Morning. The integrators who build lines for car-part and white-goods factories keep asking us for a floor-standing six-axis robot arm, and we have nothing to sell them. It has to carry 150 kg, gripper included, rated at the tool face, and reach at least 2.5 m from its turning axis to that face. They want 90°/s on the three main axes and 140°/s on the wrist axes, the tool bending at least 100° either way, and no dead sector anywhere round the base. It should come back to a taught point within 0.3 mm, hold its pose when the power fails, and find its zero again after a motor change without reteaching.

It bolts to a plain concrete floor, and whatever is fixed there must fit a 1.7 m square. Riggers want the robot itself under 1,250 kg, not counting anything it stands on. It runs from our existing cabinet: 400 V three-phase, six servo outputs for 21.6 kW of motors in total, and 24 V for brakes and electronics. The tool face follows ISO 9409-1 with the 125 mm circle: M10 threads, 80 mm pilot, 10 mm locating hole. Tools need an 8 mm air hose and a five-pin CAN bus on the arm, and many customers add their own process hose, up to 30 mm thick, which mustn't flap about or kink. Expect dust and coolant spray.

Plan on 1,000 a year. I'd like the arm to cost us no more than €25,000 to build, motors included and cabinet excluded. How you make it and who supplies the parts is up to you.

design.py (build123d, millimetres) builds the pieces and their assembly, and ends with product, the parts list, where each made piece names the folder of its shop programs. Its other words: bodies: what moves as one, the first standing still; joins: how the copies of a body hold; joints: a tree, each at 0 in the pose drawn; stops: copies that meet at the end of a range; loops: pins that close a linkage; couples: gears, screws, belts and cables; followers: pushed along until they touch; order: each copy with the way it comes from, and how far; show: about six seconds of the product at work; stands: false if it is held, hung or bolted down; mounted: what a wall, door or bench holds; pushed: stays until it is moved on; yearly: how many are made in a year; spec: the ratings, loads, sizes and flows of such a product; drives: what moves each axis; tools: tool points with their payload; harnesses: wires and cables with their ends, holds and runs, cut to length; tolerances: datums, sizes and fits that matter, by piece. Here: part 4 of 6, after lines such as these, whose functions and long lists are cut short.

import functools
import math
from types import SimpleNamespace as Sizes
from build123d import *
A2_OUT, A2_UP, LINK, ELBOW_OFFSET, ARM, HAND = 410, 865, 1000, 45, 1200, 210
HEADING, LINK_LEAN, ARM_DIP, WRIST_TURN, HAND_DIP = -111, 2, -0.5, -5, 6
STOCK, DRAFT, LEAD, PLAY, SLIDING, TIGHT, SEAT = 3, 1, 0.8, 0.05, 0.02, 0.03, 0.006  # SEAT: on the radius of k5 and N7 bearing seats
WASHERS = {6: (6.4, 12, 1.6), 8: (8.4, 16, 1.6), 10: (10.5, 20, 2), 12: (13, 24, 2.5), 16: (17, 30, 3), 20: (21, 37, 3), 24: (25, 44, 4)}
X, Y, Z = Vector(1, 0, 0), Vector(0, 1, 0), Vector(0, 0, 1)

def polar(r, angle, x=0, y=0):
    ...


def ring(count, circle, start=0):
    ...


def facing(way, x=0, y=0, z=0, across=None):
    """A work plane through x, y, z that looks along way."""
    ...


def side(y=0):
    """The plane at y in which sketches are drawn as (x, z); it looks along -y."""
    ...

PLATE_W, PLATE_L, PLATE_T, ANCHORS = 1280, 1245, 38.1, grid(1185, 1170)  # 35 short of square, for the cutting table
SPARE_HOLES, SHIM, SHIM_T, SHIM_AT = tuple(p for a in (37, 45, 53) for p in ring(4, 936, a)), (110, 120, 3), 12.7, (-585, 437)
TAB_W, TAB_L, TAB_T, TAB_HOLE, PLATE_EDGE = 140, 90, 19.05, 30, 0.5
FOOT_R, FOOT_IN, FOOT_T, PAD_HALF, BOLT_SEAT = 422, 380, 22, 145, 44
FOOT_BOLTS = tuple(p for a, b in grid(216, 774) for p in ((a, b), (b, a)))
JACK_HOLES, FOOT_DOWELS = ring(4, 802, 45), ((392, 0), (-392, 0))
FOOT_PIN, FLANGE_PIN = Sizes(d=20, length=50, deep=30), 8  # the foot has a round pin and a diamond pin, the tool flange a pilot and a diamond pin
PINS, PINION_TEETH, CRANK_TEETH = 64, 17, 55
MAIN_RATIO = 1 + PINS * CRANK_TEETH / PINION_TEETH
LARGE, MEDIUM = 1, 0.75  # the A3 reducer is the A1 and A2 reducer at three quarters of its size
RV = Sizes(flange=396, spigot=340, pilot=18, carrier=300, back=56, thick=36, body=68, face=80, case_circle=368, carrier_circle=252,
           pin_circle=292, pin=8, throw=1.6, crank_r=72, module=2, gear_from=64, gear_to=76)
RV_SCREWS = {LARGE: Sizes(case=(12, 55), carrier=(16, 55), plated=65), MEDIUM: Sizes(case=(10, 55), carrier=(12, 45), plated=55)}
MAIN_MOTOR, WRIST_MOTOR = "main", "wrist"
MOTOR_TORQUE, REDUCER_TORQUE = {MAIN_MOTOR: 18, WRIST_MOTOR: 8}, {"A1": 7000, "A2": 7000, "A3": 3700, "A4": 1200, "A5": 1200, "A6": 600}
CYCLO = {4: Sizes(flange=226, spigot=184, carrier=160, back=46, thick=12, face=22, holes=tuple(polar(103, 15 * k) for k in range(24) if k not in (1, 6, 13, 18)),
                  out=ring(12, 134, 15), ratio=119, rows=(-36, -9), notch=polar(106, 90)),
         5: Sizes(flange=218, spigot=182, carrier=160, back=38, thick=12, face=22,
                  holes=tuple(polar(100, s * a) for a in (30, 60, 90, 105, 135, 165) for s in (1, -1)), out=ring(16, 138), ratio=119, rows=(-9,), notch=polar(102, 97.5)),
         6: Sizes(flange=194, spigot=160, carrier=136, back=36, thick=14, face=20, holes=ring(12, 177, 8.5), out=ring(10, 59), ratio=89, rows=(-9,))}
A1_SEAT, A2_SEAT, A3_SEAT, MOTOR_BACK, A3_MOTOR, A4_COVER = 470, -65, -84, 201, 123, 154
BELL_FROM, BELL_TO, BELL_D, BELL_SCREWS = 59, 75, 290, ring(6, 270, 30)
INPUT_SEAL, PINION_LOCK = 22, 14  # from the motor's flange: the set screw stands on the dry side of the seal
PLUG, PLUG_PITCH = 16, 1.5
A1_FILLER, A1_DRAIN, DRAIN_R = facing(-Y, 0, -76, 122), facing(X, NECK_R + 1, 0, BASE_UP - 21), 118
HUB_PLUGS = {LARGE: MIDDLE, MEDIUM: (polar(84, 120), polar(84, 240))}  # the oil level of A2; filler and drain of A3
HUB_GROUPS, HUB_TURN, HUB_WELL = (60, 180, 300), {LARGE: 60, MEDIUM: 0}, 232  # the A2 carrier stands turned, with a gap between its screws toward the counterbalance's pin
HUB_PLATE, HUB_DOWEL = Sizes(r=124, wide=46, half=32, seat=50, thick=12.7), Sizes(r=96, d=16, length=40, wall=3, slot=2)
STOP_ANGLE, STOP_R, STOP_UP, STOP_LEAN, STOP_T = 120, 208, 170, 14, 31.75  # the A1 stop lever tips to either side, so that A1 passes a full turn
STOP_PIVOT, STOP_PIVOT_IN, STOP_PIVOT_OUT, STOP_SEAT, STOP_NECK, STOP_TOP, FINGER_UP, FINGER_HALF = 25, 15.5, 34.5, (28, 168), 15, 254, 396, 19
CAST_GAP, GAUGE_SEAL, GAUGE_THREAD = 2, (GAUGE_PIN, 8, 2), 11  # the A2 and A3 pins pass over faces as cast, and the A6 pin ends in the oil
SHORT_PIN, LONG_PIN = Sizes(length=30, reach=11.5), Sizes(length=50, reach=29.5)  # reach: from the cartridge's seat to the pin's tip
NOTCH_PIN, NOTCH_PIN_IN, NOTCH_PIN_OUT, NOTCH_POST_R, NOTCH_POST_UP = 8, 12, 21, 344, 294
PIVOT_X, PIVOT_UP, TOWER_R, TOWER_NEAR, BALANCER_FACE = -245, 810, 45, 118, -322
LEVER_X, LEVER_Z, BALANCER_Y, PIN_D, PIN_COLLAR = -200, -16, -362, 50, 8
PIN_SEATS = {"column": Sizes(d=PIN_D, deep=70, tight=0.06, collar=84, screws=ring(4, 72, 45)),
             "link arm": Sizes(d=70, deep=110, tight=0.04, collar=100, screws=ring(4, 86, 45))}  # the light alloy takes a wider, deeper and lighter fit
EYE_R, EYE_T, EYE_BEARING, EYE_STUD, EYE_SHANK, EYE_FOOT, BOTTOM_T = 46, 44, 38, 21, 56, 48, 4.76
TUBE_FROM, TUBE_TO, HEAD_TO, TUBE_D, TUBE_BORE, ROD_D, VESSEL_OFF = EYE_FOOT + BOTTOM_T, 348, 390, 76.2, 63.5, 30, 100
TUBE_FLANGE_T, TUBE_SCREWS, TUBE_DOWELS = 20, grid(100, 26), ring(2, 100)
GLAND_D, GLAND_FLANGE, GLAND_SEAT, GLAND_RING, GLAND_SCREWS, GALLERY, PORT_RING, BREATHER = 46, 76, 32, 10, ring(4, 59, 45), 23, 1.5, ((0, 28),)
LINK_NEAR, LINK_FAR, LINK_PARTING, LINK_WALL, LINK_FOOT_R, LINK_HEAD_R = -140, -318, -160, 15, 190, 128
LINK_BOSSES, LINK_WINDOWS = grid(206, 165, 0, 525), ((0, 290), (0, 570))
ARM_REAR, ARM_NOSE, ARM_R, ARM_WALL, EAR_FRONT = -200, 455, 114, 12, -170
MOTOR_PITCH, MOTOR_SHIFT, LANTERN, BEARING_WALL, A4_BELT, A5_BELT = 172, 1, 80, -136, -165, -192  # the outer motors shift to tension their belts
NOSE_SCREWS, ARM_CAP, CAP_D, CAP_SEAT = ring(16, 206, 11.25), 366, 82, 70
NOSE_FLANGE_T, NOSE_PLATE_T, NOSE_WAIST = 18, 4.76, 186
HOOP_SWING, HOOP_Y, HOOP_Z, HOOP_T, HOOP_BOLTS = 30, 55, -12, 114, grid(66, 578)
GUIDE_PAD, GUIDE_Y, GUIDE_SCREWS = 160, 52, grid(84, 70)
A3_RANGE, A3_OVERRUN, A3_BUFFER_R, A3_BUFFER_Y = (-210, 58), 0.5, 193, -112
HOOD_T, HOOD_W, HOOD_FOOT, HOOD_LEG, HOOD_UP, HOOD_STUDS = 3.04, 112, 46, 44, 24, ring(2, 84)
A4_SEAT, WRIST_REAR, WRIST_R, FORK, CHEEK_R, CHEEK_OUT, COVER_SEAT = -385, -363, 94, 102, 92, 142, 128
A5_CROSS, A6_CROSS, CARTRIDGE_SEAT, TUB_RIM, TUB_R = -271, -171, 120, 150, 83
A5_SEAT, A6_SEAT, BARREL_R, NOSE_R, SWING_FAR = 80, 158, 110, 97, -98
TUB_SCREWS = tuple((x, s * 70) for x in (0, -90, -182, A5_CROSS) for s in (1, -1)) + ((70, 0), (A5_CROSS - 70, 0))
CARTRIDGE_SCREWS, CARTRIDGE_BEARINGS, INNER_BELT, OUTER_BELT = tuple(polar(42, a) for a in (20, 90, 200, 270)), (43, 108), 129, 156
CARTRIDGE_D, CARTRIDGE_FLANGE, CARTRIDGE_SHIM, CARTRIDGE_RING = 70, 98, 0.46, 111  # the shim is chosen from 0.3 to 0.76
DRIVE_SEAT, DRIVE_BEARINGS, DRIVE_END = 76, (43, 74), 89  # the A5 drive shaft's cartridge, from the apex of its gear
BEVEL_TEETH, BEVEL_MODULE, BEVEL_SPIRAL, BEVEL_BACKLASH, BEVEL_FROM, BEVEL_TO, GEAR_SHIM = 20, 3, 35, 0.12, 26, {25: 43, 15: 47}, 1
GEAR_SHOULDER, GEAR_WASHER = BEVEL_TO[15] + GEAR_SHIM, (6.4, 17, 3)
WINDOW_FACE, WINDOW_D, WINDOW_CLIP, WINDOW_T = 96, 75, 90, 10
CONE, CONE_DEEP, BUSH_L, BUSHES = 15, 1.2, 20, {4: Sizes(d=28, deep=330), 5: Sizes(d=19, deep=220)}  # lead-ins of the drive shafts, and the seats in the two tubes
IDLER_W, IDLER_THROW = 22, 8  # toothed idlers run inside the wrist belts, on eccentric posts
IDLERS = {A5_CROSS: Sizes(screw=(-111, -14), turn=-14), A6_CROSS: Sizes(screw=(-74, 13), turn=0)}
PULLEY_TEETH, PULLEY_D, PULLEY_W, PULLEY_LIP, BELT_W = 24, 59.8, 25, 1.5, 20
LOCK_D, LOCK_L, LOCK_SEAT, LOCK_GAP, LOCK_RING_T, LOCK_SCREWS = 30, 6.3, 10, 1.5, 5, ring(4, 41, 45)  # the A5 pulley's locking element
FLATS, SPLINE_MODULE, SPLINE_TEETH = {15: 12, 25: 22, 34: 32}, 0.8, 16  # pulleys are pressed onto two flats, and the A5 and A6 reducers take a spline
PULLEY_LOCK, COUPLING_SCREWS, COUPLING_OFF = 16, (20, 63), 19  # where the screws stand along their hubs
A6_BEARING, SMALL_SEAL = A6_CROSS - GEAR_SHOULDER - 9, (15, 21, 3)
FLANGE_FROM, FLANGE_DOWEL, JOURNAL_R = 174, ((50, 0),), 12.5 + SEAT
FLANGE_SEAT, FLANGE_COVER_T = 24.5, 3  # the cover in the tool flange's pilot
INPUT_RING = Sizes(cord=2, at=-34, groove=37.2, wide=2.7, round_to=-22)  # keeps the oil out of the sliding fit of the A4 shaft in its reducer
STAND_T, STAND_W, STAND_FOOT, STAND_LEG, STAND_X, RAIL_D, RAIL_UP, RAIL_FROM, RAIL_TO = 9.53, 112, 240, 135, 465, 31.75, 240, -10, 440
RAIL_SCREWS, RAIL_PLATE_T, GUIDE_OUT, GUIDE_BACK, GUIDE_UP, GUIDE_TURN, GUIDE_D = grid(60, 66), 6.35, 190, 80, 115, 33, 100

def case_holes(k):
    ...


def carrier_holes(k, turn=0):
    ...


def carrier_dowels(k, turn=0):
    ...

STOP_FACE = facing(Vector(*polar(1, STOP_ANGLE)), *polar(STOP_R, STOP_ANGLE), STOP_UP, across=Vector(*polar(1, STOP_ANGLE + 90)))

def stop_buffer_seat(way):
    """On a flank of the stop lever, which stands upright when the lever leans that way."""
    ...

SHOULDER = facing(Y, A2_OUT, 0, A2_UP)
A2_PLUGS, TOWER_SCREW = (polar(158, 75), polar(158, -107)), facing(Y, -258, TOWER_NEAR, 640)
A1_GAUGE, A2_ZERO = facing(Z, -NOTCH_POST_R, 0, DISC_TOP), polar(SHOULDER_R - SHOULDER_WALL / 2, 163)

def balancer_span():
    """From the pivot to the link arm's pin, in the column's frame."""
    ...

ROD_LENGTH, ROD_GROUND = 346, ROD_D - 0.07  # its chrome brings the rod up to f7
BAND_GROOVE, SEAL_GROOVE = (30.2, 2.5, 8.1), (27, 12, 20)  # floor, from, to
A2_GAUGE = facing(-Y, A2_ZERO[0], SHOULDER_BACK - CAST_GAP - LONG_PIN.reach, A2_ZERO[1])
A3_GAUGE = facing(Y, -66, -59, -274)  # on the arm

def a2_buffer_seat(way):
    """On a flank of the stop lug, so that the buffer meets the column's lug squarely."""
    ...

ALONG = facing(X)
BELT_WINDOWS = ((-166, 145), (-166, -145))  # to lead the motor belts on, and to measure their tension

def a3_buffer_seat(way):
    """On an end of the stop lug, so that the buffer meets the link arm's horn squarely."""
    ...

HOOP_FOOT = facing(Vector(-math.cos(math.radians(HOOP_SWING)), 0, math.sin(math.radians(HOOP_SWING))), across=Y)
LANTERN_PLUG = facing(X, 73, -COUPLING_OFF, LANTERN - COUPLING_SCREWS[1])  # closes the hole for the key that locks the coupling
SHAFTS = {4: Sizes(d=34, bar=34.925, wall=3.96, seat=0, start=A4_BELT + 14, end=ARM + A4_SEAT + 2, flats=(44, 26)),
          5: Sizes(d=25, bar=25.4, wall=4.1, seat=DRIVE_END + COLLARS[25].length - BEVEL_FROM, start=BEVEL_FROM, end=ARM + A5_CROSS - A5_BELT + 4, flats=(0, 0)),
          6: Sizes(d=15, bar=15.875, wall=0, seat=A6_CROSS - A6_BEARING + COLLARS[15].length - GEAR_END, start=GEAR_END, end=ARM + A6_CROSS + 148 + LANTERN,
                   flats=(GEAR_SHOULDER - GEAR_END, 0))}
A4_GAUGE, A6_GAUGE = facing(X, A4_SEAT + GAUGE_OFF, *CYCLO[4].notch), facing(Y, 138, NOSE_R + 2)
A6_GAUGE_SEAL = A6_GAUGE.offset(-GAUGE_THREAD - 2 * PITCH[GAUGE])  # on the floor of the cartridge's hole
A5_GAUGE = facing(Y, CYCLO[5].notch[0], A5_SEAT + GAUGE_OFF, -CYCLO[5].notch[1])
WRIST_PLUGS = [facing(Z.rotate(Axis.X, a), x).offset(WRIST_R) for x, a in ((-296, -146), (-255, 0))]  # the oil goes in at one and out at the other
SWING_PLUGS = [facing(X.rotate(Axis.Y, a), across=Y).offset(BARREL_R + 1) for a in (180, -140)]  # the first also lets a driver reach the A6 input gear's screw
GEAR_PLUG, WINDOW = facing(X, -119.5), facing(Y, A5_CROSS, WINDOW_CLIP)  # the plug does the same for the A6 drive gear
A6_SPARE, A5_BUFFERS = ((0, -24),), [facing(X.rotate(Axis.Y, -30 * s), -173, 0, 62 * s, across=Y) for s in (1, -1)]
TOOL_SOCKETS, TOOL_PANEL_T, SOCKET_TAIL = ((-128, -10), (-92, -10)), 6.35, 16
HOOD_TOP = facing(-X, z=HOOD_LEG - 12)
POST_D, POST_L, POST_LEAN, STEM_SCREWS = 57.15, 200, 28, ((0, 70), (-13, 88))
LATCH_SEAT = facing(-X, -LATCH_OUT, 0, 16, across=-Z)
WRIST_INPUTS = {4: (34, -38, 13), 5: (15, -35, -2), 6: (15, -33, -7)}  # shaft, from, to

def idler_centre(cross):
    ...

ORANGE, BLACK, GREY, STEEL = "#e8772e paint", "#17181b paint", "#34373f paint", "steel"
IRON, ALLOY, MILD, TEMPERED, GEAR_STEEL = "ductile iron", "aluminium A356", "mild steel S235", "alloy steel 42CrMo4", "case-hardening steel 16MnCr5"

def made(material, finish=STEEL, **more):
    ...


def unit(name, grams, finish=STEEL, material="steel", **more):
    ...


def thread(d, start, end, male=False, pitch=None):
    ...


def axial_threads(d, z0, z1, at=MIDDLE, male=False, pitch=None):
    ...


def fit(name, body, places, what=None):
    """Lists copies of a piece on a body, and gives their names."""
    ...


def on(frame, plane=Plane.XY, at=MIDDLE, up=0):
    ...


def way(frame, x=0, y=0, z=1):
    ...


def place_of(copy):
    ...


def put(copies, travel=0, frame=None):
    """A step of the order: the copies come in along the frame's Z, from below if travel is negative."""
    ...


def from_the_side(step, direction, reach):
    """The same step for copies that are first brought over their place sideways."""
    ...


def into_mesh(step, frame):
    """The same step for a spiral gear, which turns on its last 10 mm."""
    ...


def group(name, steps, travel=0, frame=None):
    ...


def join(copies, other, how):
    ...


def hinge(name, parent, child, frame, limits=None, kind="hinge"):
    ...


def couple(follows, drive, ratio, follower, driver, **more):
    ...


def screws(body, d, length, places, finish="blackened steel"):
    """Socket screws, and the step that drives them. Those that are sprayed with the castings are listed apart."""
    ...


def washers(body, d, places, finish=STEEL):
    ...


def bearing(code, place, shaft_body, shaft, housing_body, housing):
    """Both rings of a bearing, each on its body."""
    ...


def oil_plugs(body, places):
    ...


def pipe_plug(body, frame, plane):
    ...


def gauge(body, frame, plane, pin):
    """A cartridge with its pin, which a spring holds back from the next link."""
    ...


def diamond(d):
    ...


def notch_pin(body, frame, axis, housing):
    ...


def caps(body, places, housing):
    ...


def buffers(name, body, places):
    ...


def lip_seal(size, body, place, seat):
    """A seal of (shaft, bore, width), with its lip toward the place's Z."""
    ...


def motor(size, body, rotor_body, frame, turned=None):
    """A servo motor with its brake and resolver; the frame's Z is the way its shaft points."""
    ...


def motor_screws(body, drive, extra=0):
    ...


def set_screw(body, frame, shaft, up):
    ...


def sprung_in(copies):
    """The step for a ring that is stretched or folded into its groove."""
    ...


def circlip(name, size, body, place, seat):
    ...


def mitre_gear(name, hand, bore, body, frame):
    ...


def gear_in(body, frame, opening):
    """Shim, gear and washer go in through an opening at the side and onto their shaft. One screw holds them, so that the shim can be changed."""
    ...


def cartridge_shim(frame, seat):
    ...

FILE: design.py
def main_axis(axis, k, case_body, carrier_body, housing, case_frame, turn):
    """Motor, pinion and cycloidal reducer of A1, A2 or A3. turn: how far the case stands turned on the carrier."""
    size = "Large" if k == LARGE else "Medium"
    name = f"cycloidal reducer {REDUCER_TORQUE[axis]} Nm, ratio {MAIN_RATIO:.0f}, with main bearings"
    part = lambda kilos, *more, **rest: unit(name, 1000 * kilos * k ** 3, *more, **rest)
    carrier_frame, crank_angle, fixing = case_frame * Rot(0, 0, -turn), PINS * turn, RV_SCREWS[k]
    case = fit(f"{size} reducer case", case_body, case_frame, part(34, ORANGE))
    carrier = fit(f"{size} reducer carrier", carrier_body, carrier_frame, part(34, threads=axial_threads(fixing.carrier[0], RV.face * k, (RV.face - 28) * k, carrier_holes(k))))
    rest = fit(f"{size} reducer main bearing", case_body, [case_frame * Pos(0, 0, z * k) for z in (-47.9, 28)], part(2.5))
    rest += fit(f"{size} reducer seal", case_body, case_frame * Pos(0, 0, 56 * k), part(0.2, "black rubber", "rubber FKM"))
    cranks, discs = [], []
    for n, (x, y) in enumerate(ring(3, 2 * RV.crank_r * k), 1):
        crank, at = f"{axis} crank {n}", carrier_frame * Pos(x, y) * Rot(0, 0, crank_angle)
        cranks += fit(f"{size} reducer crankshaft", crank, at, part(2))
        hinge(crank, carrier_body, crank, at)
    for n, (phase, z) in enumerate(((0, 1.1), (180, -26.7)), 1):
        disc, throw = f"{axis} disc {n}", Pos(*polar(RV.throw * k, crank_angle + phase), z * k)
        discs += fit(f"{size} reducer cycloid disc", disc, carrier_frame * throw * Rot(0, 0, phase), part(9))
        hinge(disc, f"{axis} crank 1", disc, carrier_frame * Pos(RV.crank_r * k, 0, 13 * k) * throw)
    if axis == "A2":
        couple("A2 crank 1", axis, PINS, cranks, carrier, unit=True)
        couple("A2 disc 1", "A2 crank 1", -1, discs, cranks, unit=True)
    else:
        couple(f"{axis} disc 1", axis, PINS, discs, case, unit=True)
        couple(f"{axis} crank 1", f"{axis} disc 1", -1, cranks, discs, unit=True)
    couple(f"{axis} disc 2", f"{axis} crank 1", -1, discs[1:], cranks, unit=True)
    for n in (2, 3):
        couple(f"{axis} crank {n}", f"{axis} disc 1", -1, cranks[n - 1:], discs, unit=True)
    back, rotor_body = Pos(0, 0, -MOTOR_BACK if k == LARGE else A3_SEAT - A3_MOTOR), f"{axis} rotor"
    shaft = carrier_frame * back * Rot(0, 0, -crank_angle * CRANK_TEETH / PINION_TEETH)
    drive = motor(MAIN_MOTOR, case_body, rotor_body, case_frame * back * Rot(0, 0, -90 if axis == "A2" else 90), shaft)
    pinion = fit(f"{size} pinion", rotor_body, shaft, made(GEAR_STEEL))
    hinge(rotor_body, case_body, rotor_body, shaft)
    couple(rotor_body, axis, -MAIN_RATIO if axis == "A2" else MAIN_RATIO, pinion, cranks, planet=True)
    if k == LARGE:
        seal = put(join(fit("Shaft seal 50", case_body, case_frame * back * Pos(0, 0, INPUT_SEAL), unit("DIN 3760 shaft seal 50x72x8", 25, "black rubber", "rubber FKM")), housing, "press"), -30)
    else:
        seal = put(join(fit("Shaft seal 30", case_body, case_frame * Pos(0, 0, -52), unit("DIN 3760 shaft seal 30x47x7", 12, "black rubber", "rubber FKM")), housing, "press"), 60)
    drive.reducer_steps = [seal, put(case + carrier + rest + cranks + discs, 130, case_frame),
                           screws(case_body, *fixing.case, on(case_frame, at=case_holes(k), up=RV.thick * k))]
    wall = RV.face * k + (30 if k == LARGE else 26)
    d, length = fixing.carrier
    if axis == "A1":
        drive.output_steps = [screws(carrier_body, d, length, on(carrier_frame, at=carrier_holes(k), up=wall)), pipe_plug(carrier_body, BASE_AT, A1_DRAIN)]
    else:  # friction carries the peak torque, and three spring dowels, which take up the holes' errors of place, stand behind it
        drive.dowels = join(fit("Hub dowel", carrier_body, on(carrier_frame, at=carrier_dowels(k), up=RV.face * k - HUB_DOWEL.length / 2),
                                unit(f"ISO 8752 slotted spring pin {HUB_DOWEL.d}x{HUB_DOWEL.length}", 36)), carrier, "press")
        plates = fit(f"{size} hub plate", carrier_body, [carrier_frame * Pos(0, 0, wall) * Rot(0, 0, a - HUB_GROUPS[0]) for a in HUB_GROUPS], made(TEMPERED, "blackened steel"))
        drive.output_steps = [put(drive.dowels, 180), put(plates, 160), screws(carrier_body, d, fixing.plated, on(carrier_frame, at=carrier_holes(k), up=wall + HUB_PLATE.thick)),
                              oil_plugs(carrier_body, on(carrier_frame, at=HUB_PLUGS[k], up=wall))]
    drive.motor_steps = [*group(f"{axis} drive", [put(drive.all), put(pinion, 60), set_screw(rotor_body, shaft, 32, PINION_LOCK)], -290, case_frame), motor_screws(case_body, drive)]
    return drive


def cartridge_steps(body, x, hub):
    """A cross shaft with its bearings, seals, mitre gear and pulley, built aside and screwed into the wrist body."""
    frame, turned = (at * facing(-Y, x).location for at in (WRIST_AT, WRIST_AT if x else SWING_AT))
    housing, shaft = fit("Cartridge", "wrist", frame, made("steel C45")), fit("Cross shaft" if x else "Hollow cross shaft", body, turned, made(TEMPERED))
    gear = join(mitre_gear("Mitre gear", "left", 25, body, turned), shaft, "press")
    o_ring = fit("Cartridge O-ring", "wrist", on(frame, up=CARTRIDGE_RING), {"bought": "ORING 65x3"})
    seat = Pos(0, 0, INNER_BELT) if x else Pos(0, 0, INNER_BELT + PULLEY_W) * Rot(180, 0, 0)
    pulley = join(fit("Hub pulley" if hub else "Pulley", body, turned * seat, made("steel C45")), shaft, "press")
    inner, outer = (bearing("6005", frame * Pos(0, 0, z), body, shaft, "wrist", housing) for z in CARTRIDGE_BEARINGS)
    seals = [put(lip_seal((25, 47, 7), "wrist", on(frame, facing(-Z, z=CARTRIDGE_SEAT + 8)), housing), -50)]
    if not x:
        seals.append(put(lip_seal(SMALL_SEAL, body, on(turned, facing(-Z, z=BEVEL_FROM + SMALL_SEAL[2])), shaft), 12))
    built, fitted = group(f"{body} cartridge", [put(shaft), put(inner, -32), put(housing, 125), put(outer, 60), put(gear, -20), *seals, put(pulley, 40, frame),
                                                cartridge_shim(frame, CARTRIDGE_SEAT), sprung_in(o_ring)], 175, frame)
    steps = [built, into_mesh(fitted, frame), screws("wrist", 6, 20, on(frame, at=CARTRIDGE_SCREWS, up=CARTRIDGE_SEAT + 8))]
    return Sizes(gear=gear, pulley=pulley, shaft=shaft, frame=frame, steps=steps)


def idler_steps(body, cross, belt, size, screw):
    """The pulley that tensions a wrist belt, on its eccentric post."""
    frame = WRIST_AT * side().location * Pos(*idler_centre(cross)) * Rot(0, 0, IDLERS[cross].turn)
    seat = frame * Pos(0, 0, belt + PULLEY_LIP)
    post, pulley = fit(f"{size} idler post", "wrist", frame, made("steel C45")), fit("Idler pulley", body, seat, made("steel C45"))
    lower, upper = (bearing("6806", seat * Pos(0, 0, z), "wrist", post, body, pulley) for z in (0, IDLER_W - 7))
    hinge(body, "wrist", body, seat)
    return Sizes(pulley=pulley, steps=[*group(body, [put(post), put(lower, 24), put(pulley, 24), put(upper, 10)], 70, frame),
                                       screws("wrist", 10, screw, on(seat, at=((-IDLER_THROW, 0),), up=IDLER_W))])


BASE_AT = Pos(0, 0, PLATE_T)
COLUMN_AT = BASE_AT * Rot(0, 0, HEADING)
LINK_AT = COLUMN_AT * Pos(A2_OUT, 0, A2_UP) * Rot(0, LINK_LEAN, 0)
ARM_AT = LINK_AT * Pos(0, 0, LINK) * Rot(0, ARM_DIP, 0) * Pos(0, 0, ELBOW_OFFSET)
NOSE_AT = ARM_AT * Pos(ARM, 0, 0)
WRIST_AT = NOSE_AT * Rot(WRIST_TURN, 0, 0)
SWING_AT = WRIST_AT * Rot(0, HAND_DIP, 0)
FORWARD, SIDEWAYS = ALONG.location, facing(Y).location

# A1, A2, A3 and A5 end at buffers; the controller limits A4 and A6.
hinge("A1", "base", "column", COLUMN_AT * Pos(0, 0, A1_SEAT), [-185 - HEADING - 90, 185 - HEADING - 90])
hinge("A2", "column", "link arm", LINK_AT * Pos(0, A2_SEAT, 0) * SIDEWAYS, [-40 - LINK_LEAN, 93 - LINK_LEAN])
hinge("A3", "link arm", "arm", ARM_AT * Pos(0, A3_SEAT, -ELBOW_OFFSET) * SIDEWAYS, [limit - ARM_DIP for limit in A3_RANGE])
hinge("A4", "arm", "wrist", WRIST_AT * Pos(A4_SEAT, 0, 0) * FORWARD, [-350 - WRIST_TURN, 350 - WRIST_TURN])
hinge("A5", "wrist", "swing", WRIST_AT * SIDEWAYS, [-120 - HAND_DIP, 120 - HAND_DIP])
hinge("A6", "swing", "flange", SWING_AT * Pos(A6_SEAT, 0, 0) * FORWARD, [-350, 350])

# ---------------------------------------------------------------- floor plate, base and column
floor_plate = fit("Floor plate", "base", Pos(), made(MILD, "#55565a paint"))
tab_places = [Rot(0, 0, a) * Pos(0, ((PLATE_W if a % 180 else PLATE_L) + TAB_L) / 2, PLATE_T - TAB_T - 3) for a in (0, 90, 180, 270)]
tabs = join(fit("Floor tab", "base", tab_places, made(MILD, "#55565a paint")), floor_plate, "weld")  # MAG fillets
shim = join(fit("Floor shim", "base", BASE_AT * Pos(*SHIM_AT), made(MILD, "#55565a paint")), floor_plate, "weld")
anchors = fit("Anchor stud", "base", on(Pos(0, 0, 100), at=ANCHORS), {"bought": "ROD M20x100", "finish": "zinc steel"})  # without their ends in the concrete
round_pin = fit("Locating pin", "base", on(BASE_AT, at=FOOT_DOWELS[:1], up=-FOOT_PIN.deep), {"bought": f"ISO2338 {FOOT_PIN.d}x{FOOT_PIN.length}"})
diamond_pin = fit("Diamond pin", "base", on(BASE_AT, at=FOOT_DOWELS[1:]), diamond(FOOT_PIN.d))
floor_steps = [put(floor_plate), put(tabs, 40), put(shim, 20), put(anchors, 60),
               put(fit("Washer M20", "base", on(BASE_AT, at=ANCHORS), {"bought": "ISO7089 M20", "finish": "zinc steel"}), 70),
               put(fit("Nut M20", "base", on(BASE_AT, at=ANCHORS, up=3), {"bought": "ISO4032 M20", "finish": "zinc steel"}), 70),
               put(join(round_pin + diamond_pin, floor_plate, "press"), 45)]

base = fit("Base", "base", BASE_AT, made(IRON, ORANGE))
column = fit("Column", "column", COLUMN_AT, made(IRON, ORANGE))
A1_AT = COLUMN_AT * facing(-Z, z=A1_SEAT).location
bell = fit("Motor bell", "column", COLUMN_AT * Pos(0, 0, A1_SEAT), made("cast iron", ORANGE))
a1 = main_axis("A1", LARGE, "column", "base", bell, A1_AT, -HEADING)
STOP_AT = BASE_AT * STOP_FACE.location
STOP_LEVER_AT = STOP_AT * Pos(0, 0, (STOP_PIVOT_OUT - STOP_T) / 2) * Rot(0, 0, STOP_LEAN)
stop_lever = fit("Stop lever", "stop lever", STOP_LEVER_AT, made("structural steel S355", BLACK))
stop_pivot = fit("Shoulder screw", "base", on(STOP_AT, up=STOP_PIVOT_OUT), unit("ISO 7379 shoulder screw 25x50 M20", 370, "blackened steel", threads=axial_threads(20, -50, -77, male=True)))
hinge("A1 stop", "base", "stop lever", STOP_LEVER_AT, [-2 * STOP_LEAN, 0])
POST_AT = BASE_AT * Pos(0, NOTCH_POST_R, NOTCH_POST_UP)
stop_steps = [put(base), *group("stop lever", [put(stop_lever), *buffers("Large buffer", "stop lever", [STOP_LEVER_AT * stop_buffer_seat(s).location for s in (1, -1)])], 50, STOP_AT),
              put(stop_pivot, 80), put(fit("Post stud", "base", on(POST_AT, up=15), {"bought": "ROD M10x30"}), 20), put(fit("Notch post", "base", POST_AT, made("steel C45", "zinc steel")), 20)]
pedestal_steps = [*group("pedestal", [put(column), put(bell, -220), screws("column", 8, 20, on(A1_AT, at=BELL_SCREWS, up=-BELL_FROM - 9)), *a1.reducer_steps,
                                      *group("base", stop_steps, -110, BASE_AT), *a1.output_steps, pipe_plug("column", place_of(bell[0]), A1_FILLER)], 60, BASE_AT),
                  *[from_the_side(put(fit(name, "base", BASE_AT * Pos(*at, BOLT_SEAT + up), {"bought": standard}), 100), way(BASE_AT, *at, 0), 200)
                    for at in FOOT_BOLTS for name, standard, up in (("Washer M24", "ISO7089 M24", 0), ("Foot bolt", "ISO4017 M24x80", 4))]]

# ---------------------------------------------------------------- link arm
A2_AT = COLUMN_AT * facing(-Y, A2_OUT, A2_SEAT, A2_UP).location
link = fit("Link arm", "link arm", LINK_AT, made(ALLOY, ORANGE))
a2 = main_axis("A2", LARGE, "column", "link arm", column, A2_AT, LINK_LEAN + HUB_TURN[LARGE])
shoulder_steps = [*a2.reducer_steps,
                  *group("link arm", [put(link), *buffers("Large buffer", "link arm", [LINK_AT * a2_buffer_seat(s).location for s in (1, -1)]),
                                      caps("link arm", on(LINK_AT, side(LINK_FAR), LINK_WINDOWS), link)], 90, A2_AT),
                  *a2.output_steps, *a2.motor_steps, oil_plugs("column", on(COLUMN_AT, SHOULDER, [(x, -z) for x, z in A2_PLUGS], 67)),
                  *gauge("column", COLUMN_AT, A1_GAUGE, LONG_PIN), *gauge("link arm", LINK_AT, A2_GAUGE, LONG_PIN),
                  washers("column", 10, on(COLUMN_AT, TOWER_SCREW)), screws("column", 10, 16, on(COLUMN_AT, TOWER_SCREW, up=WASHERS[10][2]), "zinc steel"),
                  put(join(fit("Pivot cap", "column", on(COLUMN_AT, facing(Y, PIVOT_X, TOWER_NEAR, PIVOT_UP)), made("rubber NBR", "black rubber")), column, "press"), 14)]

# ---------------------------------------------------------------- hydropneumatic counterbalance
# Both accumulators hold nitrogen at 57 bar. With the link arm upright, oil is pumped in to 63 bar; the full stroke drives 0.6 l more into them and raises it to 135 bar.
# On 24.6 cm2 this pulls with 15.5 to 33 kN at a lever of up to 200. More pressure would overload A2 with the link arm far back.
SPAN = balancer_span()
BALANCER_AT = COLUMN_AT * Plane((PIVOT_X, BALANCER_Y, PIVOT_UP), x_dir=SPAN.cross(Y), z_dir=SPAN).location
HEAD_AT, ROD_AT = BALANCER_AT * Pos(0, 0, TUBE_TO), BALANCER_AT * Pos(0, 0, SPAN.length - EYE_SHANK)
pin_places = [COLUMN_AT * facing(-Y, PIVOT_X, BALANCER_FACE, PIVOT_UP).location, LINK_AT * facing(-Y, LEVER_X, BALANCER_FACE, LEVER_Z).location]
rear_pin = join(fit("Tower pin", "column", pin_places[0], made(TEMPERED)), column, "press")
front_pin = join(fit("Balancer pin", "link arm", pin_places[1], made(TEMPERED)), link, "press")
eye_thread = [thread(24, (EYE_SHANK, 0, EYE_T / 2), (EYE_SHANK - 22, 0, EYE_T / 2), pitch=1.5)]
rear_eye = fit("Cylinder eye", "cylinder", BALANCER_AT * facing(Y, y=-EYE_T / 2, across=Z).location, made("steel C45", BLACK))
front_eye = fit("Balancer eye", "piston", BALANCER_AT * facing(Y, 0, -EYE_T / 2, SPAN.length, across=-Z).location, made("steel C45", BLACK, threads=eye_thread))
tube = fit("Cylinder tube", "cylinder", BALANCER_AT, made("structural steel S355", BLACK))
head = join(fit("Cylinder head", "cylinder", HEAD_AT, made("structural steel S355", BLACK)), tube, "weld")  # TIG, all round
tube_flange = join(fit("Cylinder flange", "cylinder", on(BALANCER_AT, up=TUBE_FROM), made("structural steel S355", BLACK)), tube, "weld")  # TIG, all round
bottom = fit("Cylinder bottom", "cylinder", on(BALANCER_AT, up=EYE_FOOT), made("structural steel S355", BLACK))
eye_dowels = join(fit("Eye dowel", "cylinder", on(BALANCER_AT, at=TUBE_DOWELS, up=EYE_FOOT - 10), {"bought": "ISO2338 8x24"}), rear_eye, "press")
rod = fit("Piston rod", "piston", ROD_AT, made(TEMPERED, "chrome", threads=axial_threads(24, 3, EYE_STUD, male=True, pitch=1.5)))
gland = fit("Gland", "cylinder", HEAD_AT, made(IRON))
gland_ring = fit("Gland O-ring", "cylinder", on(HEAD_AT, up=GLAND_RING), {"bought": "ORING 41x3"})
rod_seal = fit("Rod seal", "cylinder", on(HEAD_AT, facing(-Z, z=GLAND_SEAT)), unit("U-cup rod seal ring 30x40x7.2", 4, "black rubber", "rubber NBR"))
wiper = join(fit("Rod wiper", "cylinder", on(HEAD_AT, up=HEAD_TO - TUBE_TO - 5), unit("metal-cased wiper 30x38x5", 5, "black rubber", "rubber NBR")), gland, "press")
piston_band = fit("Piston band", "piston", on(ROD_AT, up=BAND_GROOVE[1] + 0.1 - ROD_LENGTH), unit("slit guide band 63.5x60.4x5.4", 4, "brown plastic", "PTFE", flexible=True))
piston_seal = fit("Piston seal", "piston", on(ROD_AT, up=SEAL_GROOVE[1] + 0.4 - ROD_LENGTH), unit("piston seal ring 63.5x54x7.2", 7, "black rubber", "rubber NBR"))
VESSELS_AT = on(HEAD_AT, facing(-Z), ring(2, 2 * VESSEL_OFF))
PORTS_AT = on(HEAD_AT, facing(X, VESSEL_OFF + 30, 0, GALLERY, across=Z)) + on(HEAD_AT, facing(-X, -VESSEL_OFF - 30, 0, GALLERY))
port_rings = [put(fit(f"Sealing ring {d}", "cylinder", at, unit(f"DIN 7603 copper sealing ring {d}x{d + 4}x1.5", 1, "copper", "copper")), 5)
              for d, places in ((18, VESSELS_AT), (PLUG, PORTS_AT)) for at in places]
vessels = fit("Accumulator", "cylinder", [at * Pos(0, 0, PORT_RING) for at in VESSELS_AT],
              unit("diaphragm accumulator 0.75 l, 330 bar", 3200, BLACK, threads=axial_threads(18, 0, -13, male=True, pitch=1.5)))
pressure_gauge = fit("Pressure gauge", "cylinder", on(PORTS_AT[0], up=PORT_RING), unit("pressure gauge 50, 400 bar", 160, threads=axial_threads(PLUG, 0, -12, male=True, pitch=PLUG_PITCH)))
filling_valve = fit("Filling valve", "cylinder", on(PORTS_AT[1], up=PORT_RING),
                    unit("non-return filling valve with 250 bar rupture disc", 80, threads=axial_threads(PLUG, 0, -12, male=True, pitch=PLUG_PITCH)))
breather = fit("Breather", "cylinder", on(BALANCER_AT, facing(-Z, z=EYE_FOOT), BREATHER), unit("sintered breather plug M5", 2, "bronze", "bronze", threads=axial_threads(5, 0, -4.5, male=True)))
nipples = [put(fit("Grease nipple", body, on(place_of(eye[0]), facing(-X, 1 - EYE_R, 0, EYE_T / 2)),
                   unit("DIN 71412 grease nipple M6", 3, "zinc steel", threads=axial_threads(6, 0, -6, male=True))), 10) for body, eye in (("cylinder", rear_eye), ("piston", front_eye))]
JOURNAL = BALANCER_FACE - BALANCER_Y
rear_bearing = bearing("SL045008", pin_places[0] * Pos(0, 0, JOURNAL - EYE_BEARING / 2), "column", rear_pin, "cylinder", rear_eye)
front_bearing = bearing("SL045008", pin_places[1] * Pos(0, 0, JOURNAL - EYE_BEARING / 2), "link arm", front_pin, "piston", front_eye)
hinge("balancer swing", "column", "cylinder", pin_places[0] * Pos(0, 0, JOURNAL), [-16, 17])
hinge("balancer stroke", "cylinder", "piston", HEAD_AT, [-3, 271], "slide")  # the forward A2 buffer is flat before the piston reaches the head
balancer_steps = [put(rear_pin + front_pin, 120), *[screws(body, 6, 20, on(at, at=PIN_SEATS[body].screws, up=PIN_COLLAR)) for body, at in zip(("column", "link arm"), pin_places)],
                  *group("counterbalance", [put(head), put(tube, -10), put(tube_flange, -24),
                                            *group("piston", [put(rod), sprung_in(piston_seal), sprung_in(piston_band)], -380, BALANCER_AT),
                                            *group("gland", [put(gland), sprung_in(gland_ring), sprung_in(rod_seal), put(wiper, 10)], 80, BALANCER_AT),
                                            screws("cylinder", 6, 16, on(HEAD_AT, at=GLAND_SCREWS, up=GLAND_SEAT + 4)),
                                            *group("rear eye", [put(rear_eye), put(eye_dowels, 14), *group("cylinder bottom", [put(bottom), put(breather, 8)], 18, BALANCER_AT)], -20, BALANCER_AT),
                                            screws("cylinder", 10, 45, on(BALANCER_AT, at=TUBE_SCREWS, up=TUBE_FROM + TUBE_FLANGE_T)),
                                            put(front_eye, 28, BALANCER_AT), put(rear_bearing, 45), put(front_bearing, 45), *nipples,
                                            *port_rings, put(vessels, 16), put(pressure_gauge, 16), put(filling_valve, 16)], 60, pin_places[0])]
for pin_body, pin_at in zip(("column", "link arm"), pin_places):
    pin_end = pin_at * Pos(0, 0, JOURNAL + EYE_BEARING / 2)
    balancer_steps += [put(fit("Retaining plate", pin_body, pin_end, made(MILD, "zinc steel")), 12), screws(pin_body, 12, 25, on(pin_end, up=6.35))]

# ---------------------------------------------------------------- in-line wrist
arm = fit("Arm", "arm", ARM_AT, made(ALLOY, ORANGE))
a4_housing = fit("A4 housing", "arm", NOSE_AT, made(ALLOY, ORANGE))
wrist_body = fit("Wrist body", "wrist", WRIST_AT, made(ALLOY, ORANGE))
swing = fit("Swing housing", "swing", SWING_AT, made(ALLOY, ORANGE))
A4_AT, A5_AT, A6_AT = NOSE_AT * Pos(A4_SEAT, 0, 0) * FORWARD, SWING_AT * Pos(0, A5_SEAT, 0) * SIDEWAYS, SWING_AT * Pos(A6_SEAT, 0, 0) * FORWARD


def wrist_reducer(axis, frame, case_body, output_body, input_body, ratio, turn=0):
    c, kilos = CYCLO[axis], 8 if axis == 6 else 12.5
    name = f"{'hollow-shaft ' if axis == 4 else ''}cycloidal reducer {REDUCER_TORQUE[f'A{axis}']} Nm, ratio {c.ratio}, with {'two crossed-roller bearings' if axis == 4 else 'crossed-roller bearing'}"
    tapped_face = {} if axis == 4 else {"threads": axial_threads(8 if axis == 5 else 10, c.face, c.face - 18, c.out)}
    case = fit(f"A{axis} reducer case", case_body, frame, unit(name, kilos * 300, ORANGE))
    output = fit(f"A{axis} reducer output", output_body, frame * Rot(0, 0, turn), unit(name, kilos * 610, **tapped_face))
    eccentric = fit(f"A{axis} reducer input", input_body, frame * Rot(0, 0, turn * (axis == 5)), unit(name, kilos * 35))
    rest = fit(f"A{axis} reducer bearing", case_body, [frame * Pos(0, 0, z) for z in c.rows], unit(name, kilos * 50))
    rest += fit(f"A{axis} reducer seal", case_body, frame * Pos(0, 0, c.thick - 6), unit(name, kilos * 5, "black rubber", "rubber FKM"))
    couple(input_body, f"A{axis}", ratio, eccentric, case if axis == 5 else output, unit=True)
    return case + output + eccentric + rest


a4_reducer = wrist_reducer(4, A4_AT, "arm", "wrist", "A4 shaft", -CYCLO[4].ratio, WRIST_TURN)
a5_reducer = wrist_reducer(5, A5_AT, "swing", "wrist", "A5 input", -CYCLO[5].ratio - 1, -HAND_DIP)
a6_reducer = wrist_reducer(6, A6_AT, "swing", "flange", "A6 input", -CYCLO[6].ratio)

A5_SHAFT_AT, A6_SHAFT_AT = (WRIST_AT * facing(-X, x, across=-Y).location for x in (A5_CROSS, A6_CROSS))
a4_shaft = fit("A4 drive shaft", "A4 shaft", ARM_AT * FORWARD, made(TEMPERED))
a5_shaft = fit("A5 drive shaft", "A5 shaft", A5_SHAFT_AT, made(TEMPERED))
a6_shaft = fit("A6 drive shaft", "A6 rotor", A6_SHAFT_AT, made(TEMPERED))
a5_gear = join(mitre_gear("Right-hand mitre gear", "right", 25, "A5 shaft", A5_SHAFT_AT), a5_shaft, "press")
a5_spacer = fit("Gear spacer", "A5 shaft", A5_SHAFT_AT, made("steel C45"))
a5_cartridge = fit("Drive cartridge", "wrist", A5_SHAFT_AT, made("steel C45"))
a5_collar = join(fit("Large shaft collar", "A5 shaft", on(A5_SHAFT_AT, up=DRIVE_END), made(TEMPERED)), a5_shaft, "press")
a6_collar = join(fit("Shaft collar", "A6 rotor", on(A6_SHAFT_AT, up=A6_CROSS - A6_BEARING), made(TEMPERED)), a6_shaft, "press")

def bushes(axis, tube, ends):
    """Oil-filled bushes in a tube bear the hardened shaft inside it, so that none whirls below the motors' 3600 rpm."""
    b, shaft = BUSHES[axis], SHAFTS[axis + 1].d
    what = unit(f"oil-filled sintered bronze bush {shaft}x{b.d}x{BUSH_L}", 0.6 * b.d, "bronze", "bronze")
    places = [place_of(tube[0]) * end.offset(-b.deep).location for end in ends]
    return [put(join(fit(f"A{axis + 1} shaft bush", f"A{axis} shaft", at, what), tube, "press"), b.deep + 5) for at in places]


a4_bush_steps = bushes(4, a4_shaft, [facing(Z, z=SHAFTS[4].end)])
a5_bush_steps = bushes(5, a5_shaft, [facing(-Z, z=SHAFTS[5].start), facing(Z, z=SHAFTS[5].end)])
a5_shaft_seal = lip_seal(SMALL_SEAL, "A5 shaft", on(A5_SHAFT_AT, facing(-Z, z=BEVEL_FROM + SMALL_SEAL[2])), a5_shaft)
a4_cover = join(fit("Reducer cover", "arm", on(A4_AT, up=-CYCLO[4].back), made("aluminium 6061-T6", "aluminium")), a4_reducer, "press")
a4_cover_seal = lip_seal((34, 46, 7), "arm", place_of(a4_cover[0]), a4_cover)
a4_input_seal = lip_seal((25, 35, 7), "A4 shaft", on(A4_AT, up=WRIST_INPUTS[4][2] - 7), a4_reducer[2:])
a4_input_ring = fit("A4 input O-ring", "A4 shaft", on(A4_AT, up=INPUT_RING.at), {"bought": f"ORING {SHAFTS[4].d}x{INPUT_RING.cord}"})
a6_circlip = circlip("Circlip", 32, "wrist", on(WRIST_AT, facing(-X, A6_BEARING)), wrist_body)
a5_bearings = [bearing("6205", A5_SHAFT_AT * Pos(0, 0, z), "A5 shaft", a5_shaft, "wrist", a5_cartridge) for z in DRIVE_BEARINGS]
a6_bearing = bearing("6002", WRIST_AT * Pos(A6_BEARING, 0, 0) * FORWARD, "A6 rotor", a6_shaft, "wrist", wrist_body)
a5_cross, a6_cross, a6_sleeve = cartridge_steps("A5 cross shaft", A5_CROSS, OUTER_BELT - INNER_BELT), cartridge_steps("A6 cross shaft", A6_CROSS, 0), cartridge_steps("A6 sleeve", 0, 0)
a5_idler, a6_idler = idler_steps("A5 idler", A5_CROSS, OUTER_BELT, "Long", 75), idler_steps("A6 idler", A6_CROSS, INNER_BELT, "Short", 50)
FAR_SIDE, AHEAD, OUTWARD = a6_sleeve.frame, WRIST_AT * FORWARD, SWING_AT * FORWARD
a6_gear, a6_gear_steps = gear_in("A6 rotor", A6_SHAFT_AT, FAR_SIDE)

a6_input = fit("A6 input shaft", "A6 input", OUTWARD, made(TEMPERED))
a6_input_gear, a6_input_gear_steps = gear_in("A6 input", OUTWARD, A5_AT)
a6_input_bearings = [bearing("6005", OUTWARD * Pos(0, 0, z), "A6 input", a6_input, "swing", swing) for z in (GEAR_SHOULDER, 110)]
flange = fit("Tool flange", "flange", OUTWARD * Pos(0, 0, FLANGE_FROM), made(TEMPERED))
gauge_seal = join(fit("Gauge seal", "swing", SWING_AT * A6_GAUGE_SEAL.location * Rot(180, 0, 0),
                      unit("metal-cased lip seal {}x{}x{}".format(*GAUGE_SEAL), 0.2, "black rubber", "rubber NBR")), swing, "press")
swing_steps = [put(swing), *group("A6 input", [put(a6_input), put(a6_input_bearings[0], -36), put(a6_input_bearings[1], 44)], 140, OUTWARD),
               *a6_input_gear_steps, put(a6_reducer, 50), screws("swing", 8, 25, on(A6_AT, at=CYCLO[6].holes, up=5)),
               *group("tool flange", [put(flange), put(join(fit("Flange dowel", "flange", on(OUTWARD, facing(-Z, z=FLANGE_FROM + 4), FLANGE_DOWEL), diamond(FLANGE_PIN)), flange, "press"), 14)], 14, OUTWARD),
               screws("flange", 10, 25, on(OUTWARD, at=CYCLO[6].out, up=FLANGE_FROM + 14)),
               put(join(fit("Flange cover", "flange", OUTWARD * Pos(0, 0, FLANGE_FROM + FLANGE_SEAT), made("aluminium 6061-T6", "aluminium")), flange, "press"), 16),
               put(bearing("61914", FAR_SIDE * Pos(0, 0, -SWING_FAR - 26), "wrist", ["Cartridge-3"], "swing", swing), 30),
               put(lip_seal((70, 100, 10), "swing", on(FAR_SIDE, facing(-Z, z=-SWING_FAR)), swing), -14), notch_pin("swing", A5_AT, 5, swing),
               put(a5_reducer, 60), screws("swing", 8, 35, on(A5_AT, at=CYCLO[5].holes, up=CYCLO[5].thick), ORANGE), put(gauge_seal, -20), *gauge("swing", SWING_AT, A6_GAUGE, LONG_PIN),
               washers("swing", 8, on(SWING_AT, A6_GAUGE, A6_SPARE), ORANGE), screws("swing", 8, 10, on(SWING_AT, A6_GAUGE, A6_SPARE, WASHERS[8][2]), ORANGE),
               *[pipe_plug("swing", SWING_AT, plug) for plug in SWING_PLUGS]]

a5_input = fit("A5 input shaft", "A5 input", FAR_SIDE, made(TEMPERED))
a5_input_pulley = join(fit("A5 input pulley", "A5 input", FAR_SIDE * Pos(0, 0, OUTER_BELT), made("steel C45")), a5_input, "press")
a5_input_bearing = bearing("6904", FAR_SIDE * Pos(0, 0, OUTER_BELT), "A6 sleeve", a6_sleeve.shaft, "A5 input", a5_input_pulley)
# All four belts are endless, and are slipped over their pulleys while the idlers and motors are loose
SHORT_BELT = unit("high-power toothed belt HTD 536-8M-20", 65, "black rubber", "rubber CR")
a6_belt = fit("Wrist belt 536", "wrist", a6_cross.frame * Pos(0, 0, INNER_BELT), SHORT_BELT)
a5_belt = fit("Wrist belt 736", "wrist", a5_cross.frame * Pos(0, 0, OUTER_BELT), unit("high-power toothed belt HTD 736-8M-20", 90, "black rubber", "rubber CR"))
wrist_cover = fit("Wrist cover", "wrist", on(WRIST_AT, WINDOW), made("aluminium 6061-T6", BLACK))
wrist_cover_ring = fit("Wrist cover O-ring", "wrist", on(WRIST_AT, WINDOW, up=-WINDOW_T / 2), {"bought": "ORING 67x3"})
# The shafts go together from the inside out, so that each seal is led over the cone of its shaft in plain view.
wrist_steps = [
    put(a4_housing), notch_pin("arm", A4_AT, 4, a4_housing), put(a4_reducer, 60), put(a4_input_seal, 20), sprung_in(a4_input_ring),
    screws("arm", 8, 35, on(A4_AT, at=CYCLO[4].holes, up=CYCLO[4].thick), ORANGE),
    *group("wrist body", [put(wrist_body), *group("A6 shaft", [put(a6_shaft), put(a6_collar, -50), put(a6_bearing, 36)], -190, AHEAD), put(a6_circlip, 1210),
                          *a6_gear_steps, pipe_plug("wrist", WRIST_AT, GEAR_PLUG.offset(-4)),
                          *group("A5 shaft", [put(a5_shaft), *a5_bush_steps, put(a5_collar, -80), put(a5_bearings[1], -68), put(a5_spacer, -52), put(a5_cartridge, -68),
                                              put(a5_bearings[0], -36), put(a5_gear, -20), put(a5_shaft_seal, 12), cartridge_shim(A5_SHAFT_AT, DRIVE_SEAT)], -1150, AHEAD),
                          screws("wrist", 6, 20, on(A5_SHAFT_AT, at=CARTRIDGE_SCREWS, up=DRIVE_SEAT + 8))], 1150, AHEAD),
    screws("wrist", 8, 65, on(A4_AT * Rot(0, 0, WRIST_TURN), facing(-Z, z=-21), CYCLO[4].out)), *group("A4 shaft", [put(a4_shaft), *a4_bush_steps], -1060, AHEAD),
    *group("reducer cover", [put(a4_cover), put(a4_cover_seal, 10)], -1020, AHEAD), *a5_cross.steps, *a6_cross.steps,
    *buffers("Wrist buffer", "wrist", [WRIST_AT * seat.location for seat in A5_BUFFERS]), *group("swing housing", swing_steps, 230, AHEAD),
    put(fit("A5 cover", "wrist", WRIST_AT * Pos(0, COVER_SEAT, 0) * SIDEWAYS, made("aluminium 6061-T6", ORANGE)), 50),
    washers("wrist", 8, on(WRIST_AT, facing(Y, y=COVER_SEAT + 5), CYCLO[5].out), ORANGE), screws("wrist", 8, 45, on(WRIST_AT, facing(Y, y=COVER_SEAT + 5), CYCLO[5].out, WASHERS[8][2]), ORANGE),
    *a6_sleeve.steps, *a6_idler.steps, {"put": a6_belt, "in_place": "wound"}, *a5_idler.steps,
    *group("A5 input", [put(a5_input), put(a5_input_pulley, 32), put(a5_input_bearing, -240)], 240, FAR_SIDE), {"put": a5_belt, "in_place": "wound"},
    put(fit("Side cover", "wrist", FAR_SIDE * Pos(0, 0, TUB_RIM), made(ALLOY, ORANGE)), 45), screws("wrist", 6, 20, on(FAR_SIDE, at=TUB_SCREWS, up=TUB_RIM + 9)),
    *group("wrist cover", [put(wrist_cover), sprung_in(wrist_cover_ring)], 24, place_of(wrist_cover[0])),
    put(circlip("Cover circlip", WINDOW_D, "wrist", on(WRIST_AT, WINDOW), wrist_body), 12), *[pipe_plug("wrist", WRIST_AT, plug) for plug in WRIST_PLUGS],
    *gauge("wrist", WRIST_AT, A4_GAUGE, SHORT_PIN), *gauge("wrist", WRIST_AT, A5_GAUGE, SHORT_PIN)]

# ---------------------------------------------------------------- arm, with the A3 drive and the three wrist motors
A3_AT = ARM_AT * facing(-Y, 0, A3_SEAT, -ELBOW_OFFSET).location
a3 = main_axis("A3", MEDIUM, "arm", "link arm", arm, A3_AT, -ARM_DIP)
a4, a5 = (motor(WRIST_MOTOR, "arm", f"A{n} rotor", ARM_AT * Pos(ARM_REAR, 0, z) * FORWARD) for n, z in ((4, MOTOR_PITCH), (5, -MOTOR_PITCH)))
A6_MOTOR_AT = ARM_AT * Pos(ARM_REAR - LANTERN, 0, 0) * FORWARD
A6_ROTOR_AT = A6_MOTOR_AT * Rot(0, 0, WRIST_TURN)
a6 = motor(WRIST_MOTOR, "arm", "A6 rotor", A6_MOTOR_AT, A6_ROTOR_AT)
a4_motor_pulley = fit("Motor pulley", "A4 rotor", a4.frame * Pos(0, 0, 8), made("steel C45"))
a5_motor_pulley = fit("Motor pulley", "A5 rotor", a5.frame * Pos(0, 0, 60) * Rot(180, 0, 0))
a4_pulley = fit("A4 pulley", "A4 shaft", ARM_AT * Pos(A4_BELT, 0, 0) * FORWARD, made("steel C45"))
a4_set_screw = fit("Set screw M5x8", "A4 shaft", on(place_of(a4_pulley[0]), facing(Y, 0, FLATS[34] / 2 + 8, PULLEY_LOCK)), {"bought": "ISO4026 M5x8"})
A5_PULLEY_AT = ARM_AT * Pos(A5_BELT, 0, 0) * FORWARD * Rot(0, 0, WRIST_TURN)
a5_pulley, a5_pressure_ring = (fit(name, "A5 shaft", A5_PULLEY_AT, made("steel C45")) for name in ("A5 pulley", "Pressure ring"))
a5_lock = fit("Locking element", "A5 shaft", on(A5_PULLEY_AT, up=LOCK_SEAT - LOCK_L), unit(f"slit taper clamping ring set 25x{LOCK_D}x{LOCK_L}, 70 Nm", 9))
for clamped in (a5_shaft, a5_pulley):
    join(a5_lock, clamped, "clamp")
a6_coupling = fit("Bellows coupling", "A6 rotor", A6_ROTOR_AT, unit("metal bellows coupling 30 Nm with clamp hubs 24 and 15", 300, "aluminium", "aluminium",
                                                                   threads=[thread(6, (-COUPLING_OFF, -1, z), (-COUPLING_OFF, -18, z)) for z in COUPLING_SCREWS]))
for shaft in (a6.rotor, a6_shaft):
    join(a6_coupling, shaft, "clamp")
lantern = fit("Motor lantern", "arm", on(ARM_AT, facing(-X, ARM_REAR)), made(ALLOY, BLACK))
a4_rear_belt, a5_rear_belt = (fit("Motor belt 536", "arm", ARM_AT * facing(X, x, across=up).location, SHORT_BELT) for x, up in ((A4_BELT, Z), (A5_BELT, -Z)))


def nose_plate(turn):
    at = ARM_AT * Pos(ARM_NOSE + NOSE_FLANGE_T, 0, 0) * FORWARD * Rot(0, 0, turn)
    return from_the_side(put(fit("Nose plate", "arm", at, made("structural steel S355", ORANGE)), 4), way(at, 1, 1, 0), 60)


def nose_screw(y, z):
    """Laid into the A4 housing's waist from the side, and driven with an angled key."""
    return from_the_side(screws("arm", 10, 45, on(ARM_AT, ALONG, ((y, z),), ARM_NOSE + NOSE_FLANGE_T + NOSE_PLATE_T), ORANGE), way(ARM_AT, 0, y, z), 40)


arm_steps = [
    put(arm), *a3.reducer_steps, *buffers("Large buffer", "arm", [ARM_AT * a3_buffer_seat(s).location for s in (1, -1)]), *gauge("arm", ARM_AT, A3_GAUGE, LONG_PIN),
    put(bearing("6910", ARM_AT * Pos(BEARING_WALL, 0, 0) * FORWARD, "A4 shaft", a4_pulley, "arm", arm), -90),
    *group("in-line wrist", wrist_steps, 700, AHEAD), *[nose_plate(turn) for turn in range(0, 360, 90)], *[nose_screw(*at) for at in NOSE_SCREWS],
    *group("A4 pulley", [put(a4_pulley), put(a4_set_screw, 26)], -125, AHEAD),
    put(bearing("6905", place_of(a4_pulley[0]), "A5 shaft", a5_shaft, "A4 shaft", a4_pulley), -80), put(a5_pulley, -65), put(a5_lock, -50), put(a5_pressure_ring, -45),
    screws("A5 shaft", 5, 16, on(A5_PULLEY_AT, facing(-Z, z=-LOCK_GAP - LOCK_RING_T), LOCK_SCREWS)),
    *group("A4 drive", [put(a4.all), put(a4_motor_pulley, 45), set_screw("A4 rotor", place_of(a4_motor_pulley[0]), 24, 18)], -70, a4.frame),
    *group("A5 drive", [put(a5.all), put(a5_motor_pulley, -45), set_screw("A5 rotor", place_of(a5_motor_pulley[0]), 24, 18)], -70, a5.frame),
    {"put": a4_rear_belt, "in_place": "threaded"}, {"put": a5_rear_belt, "in_place": "threaded"}, motor_screws("arm", a4), motor_screws("arm", a5),
    put(join(fit("Pivot cap", "arm", on(ARM_AT, side(A3_SEAT), BELT_WINDOWS)), arm, "press"), 14),
    put(lantern, 230),
    *group("A6 drive", [put(a6.all), put(a6_coupling, 45), screws("A6 rotor", 6, 20, [A6_ROTOR_AT * facing(Y, -COUPLING_OFF, 6, z).location for z in COUPLING_SCREWS])], -230, a6.frame),
    motor_screws("arm", a6, LANTERN), pipe_plug("arm", place_of(lantern[0]), LANTERN_PLUG),
    caps("arm", on(ARM_AT, facing(Y, ARM_CAP, 119)), arm)]

# The A5 and A6 shafts are counted from the wrist body, and the A6 sleeve from the swing housing.
# The turns that A4 and A5 bring to the drives behind them, which the controller takes off, are not in these couples
for name, parent, frame in (("A4 shaft", "arm", A4_AT), ("A4 rotor", "arm", a4.frame), ("A5 input", "wrist", FAR_SIDE), ("A5 cross shaft", "wrist", a5_cross.frame),
                            ("A5 shaft", "wrist", A5_SHAFT_AT), ("A5 rotor", "arm", a5.frame), ("A6 input", "swing", A6_AT), ("A6 sleeve", "swing", FAR_SIDE),
                            ("A6 cross shaft", "wrist", a6_cross.frame), ("A6 rotor", "wrist", A6_SHAFT_AT)):
    hinge(name, parent, name, frame)
couple("A4 rotor", "A4 shaft", 1, a4_motor_pulley, a4_pulley, belt=a4_rear_belt[0])
couple("A5 cross shaft", "A5 input", 1, a5_cross.pulley, a5_input_pulley, belt=a5_belt[0])
couple("A5 shaft", "A5 cross shaft", -1, a5_gear, a5_cross.gear)
couple("A5 rotor", "A5 shaft", -1, a5_motor_pulley, a5_pulley, belt=a5_rear_belt[0])
couple("A6 sleeve", "A6 input", -1, a6_sleeve.gear, a6_input_gear)
couple("A6 cross shaft", "A6 sleeve", 1, a6_cross.pulley, a6_sleeve.pulley, belt=a6_belt[0])
for axis, idler, cross, belt in (("A5", a5_idler, a5_cross, a5_belt), ("A6", a6_idler, a6_cross, a6_belt)):
    couple(f"{axis} idler", f"{axis} cross shaft", 1, idler.pulley, cross.pulley, belt=belt[0])
couple("A6 rotor", "A6 cross shaft", -1, a6_gear, a6_cross.gear)

EAR_AT = ARM_AT * facing(X, EAR_FRONT + STOCK, HOOP_Y, HOOP_Z).location
SOCKET_BRACKET_AT = EAR_AT * Pos(0, HOOP_BOLTS[0][1], 0)
counterweight = fit("Counterweight", "arm", ARM_AT * facing(X, ARM_REAR, HOOP_Y, HOOP_Z, across=Z).location * HOOP_FOOT.location.inverse(), made("cast iron", "#202226 paint"))


def panel_sockets(name, what, size, body, frame, at, thick):
    """Sockets in a panel whose outer face is the frame's z = 0, with their nuts behind it."""
    sockets = fit(name, body, on(frame, at=at), unit(what, 3 * size, "nickel", "brass", threads=axial_threads(size, 0, -SOCKET_TAIL, male=True, pitch=1.5)))
    nuts = fit(f"Panel nut M{size}", body, on(frame, facing(-Z, z=-thick), [(x, -y) for x, y in at]),
               unit(f"lock nut M{size}x1.5", size / 2.5, "nickel", "brass", threads=axial_threads(size, 0, 4, pitch=1.5)))
    return [put(sockets, 20), put(nuts, 18)]


TOOL_PANEL = SOCKET_BRACKET_AT * Rot(180, 0, 0)
TOOL_AIR, TOOL_BUS = ([(x, -y)] for x, y in TOOL_SOCKETS)
socket_bracket = fit("Socket bracket", "arm", SOCKET_BRACKET_AT, made(MILD, GREY))
HOOD_AT = SOCKET_BRACKET_AT * Pos(0, HOOD_UP, TOOL_PANEL_T) * Rot(0, 0, -90)
hood_steps = [put(fit("Socket hood", "arm", HOOD_AT, made(MILD, GREY))), screws("arm", 6, 25, on(HOOD_AT, facing(X, HOOD_T, 0, HOOD_TOP.origin.Z), HOOD_STUDS), "zinc steel")]
join(a2.dowels + a3.dowels, link, "press")
elbow_steps = [*group("arm", arm_steps, -80, A3_AT), *a3.output_steps, *a3.motor_steps, put(counterweight, -20, AHEAD),
               *group("tool sockets", [put(socket_bracket), *panel_sockets("Air union", "bulkhead push-in union 8 mm", 16, "arm", TOOL_PANEL, TOOL_AIR, TOOL_PANEL_T),
                                       *panel_sockets("Bus socket", "M12 5-pin panel feed-through", 16, "arm", TOOL_PANEL, TOOL_BUS, TOOL_PANEL_T)], 30, AHEAD),
               *group("socket hood", hood_steps, 30, AHEAD), screws("arm", 16, 65, on(EAR_AT, at=HOOP_BOLTS[:2], up=TOOL_PANEL_T + HOOD_T)),
               washers("arm", 16, on(EAR_AT, at=HOOP_BOLTS[2:]), ORANGE), screws("arm", 16, 60, on(EAR_AT, at=HOOP_BOLTS[2:], up=WASHERS[16][2]), ORANGE)]

# ---------------------------------------------------------------- tool hose guide
RAIL_X = STAND_X + RAIL_PLATE_T + RAIL_D / 2
PAD_AT, RAIL_PLATE_AT = ARM_AT * Pos(285, GUIDE_Y, GUIDE_PAD + STAND_T), ARM_AT * facing(X, STAND_X, GUIDE_Y, RAIL_UP).location
BLOCK_AT = ARM_AT * Pos(RAIL_X, GUIDE_OUT, RAIL_UP)
GUIDE_AT = BLOCK_AT * Pos(-GUIDE_BACK, 0, 28 + GUIDE_UP) * Rot(0, 0, GUIDE_TURN)
stand = fit("Guide stand", "arm", ARM_AT * Pos(STAND_X, GUIDE_Y, GUIDE_PAD) * Rot(0, 0, 180), made(MILD, GREY))
post = join(fit("Guide post", "arm", PAD_AT * Rot(0, 0, 90) * Rot(0, POST_LEAN, 0), made(MILD, GREY)), stand, "weld")  # MAG fillet
rail_plate = fit("Rail plate", "arm", RAIL_PLATE_AT, made(MILD, GREY))
rail = join(fit("Guide rail", "arm", ARM_AT * facing(Y, RAIL_X, RAIL_FROM, RAIL_UP).location, made(MILD, GREY)), rail_plate, "weld")  # MAG, both sides
lever = fit("Rail clamp lever", "arm", BLOCK_AT * side(25).location, made("aluminium 6061-T6", BLACK))
clamp_cap = fit("Rail clamp cap", "arm", BLOCK_AT * facing(Y, y=-25).location, made("aluminium 6061-T6", BLACK))
join(lever + clamp_cap, rail, "clamp")
saddle = fit("Guide saddle", "arm", GUIDE_AT * facing(X, -16, across=-Y).location, made("aluminium 6061-T6", BLACK))
strap = fit("Guide strap", "arm", GUIDE_AT * facing(X, -16).location, made("aluminium 6061-T6", BLACK))
liner = fit("Guide liner", "arm", GUIDE_AT * facing(X, 17).location, made("PA6", "#efeee2 plastic"))
LATCH_AT = place_of(saddle[0]) * LATCH_SEAT.location
latch = fit("Toggle latch", "arm", LATCH_AT, unit("over-centre toggle latch 50x20", 30, "zinc steel"))
post_plug = join(fit("Post plug", "arm", on(place_of(post[0]), up=POST_L), unit("ribbed tube plug 57", 12, "black plastic", "HDPE")), post, "press")
rail_plugs = join(fit("Rail plug", "arm", [place_of(rail[0]) * end.location for end in (facing(-Z), facing(Z, z=RAIL_TO - RAIL_FROM))],
                      unit("ribbed tube plug 32", 4, "black plastic", "HDPE")), rail, "press")
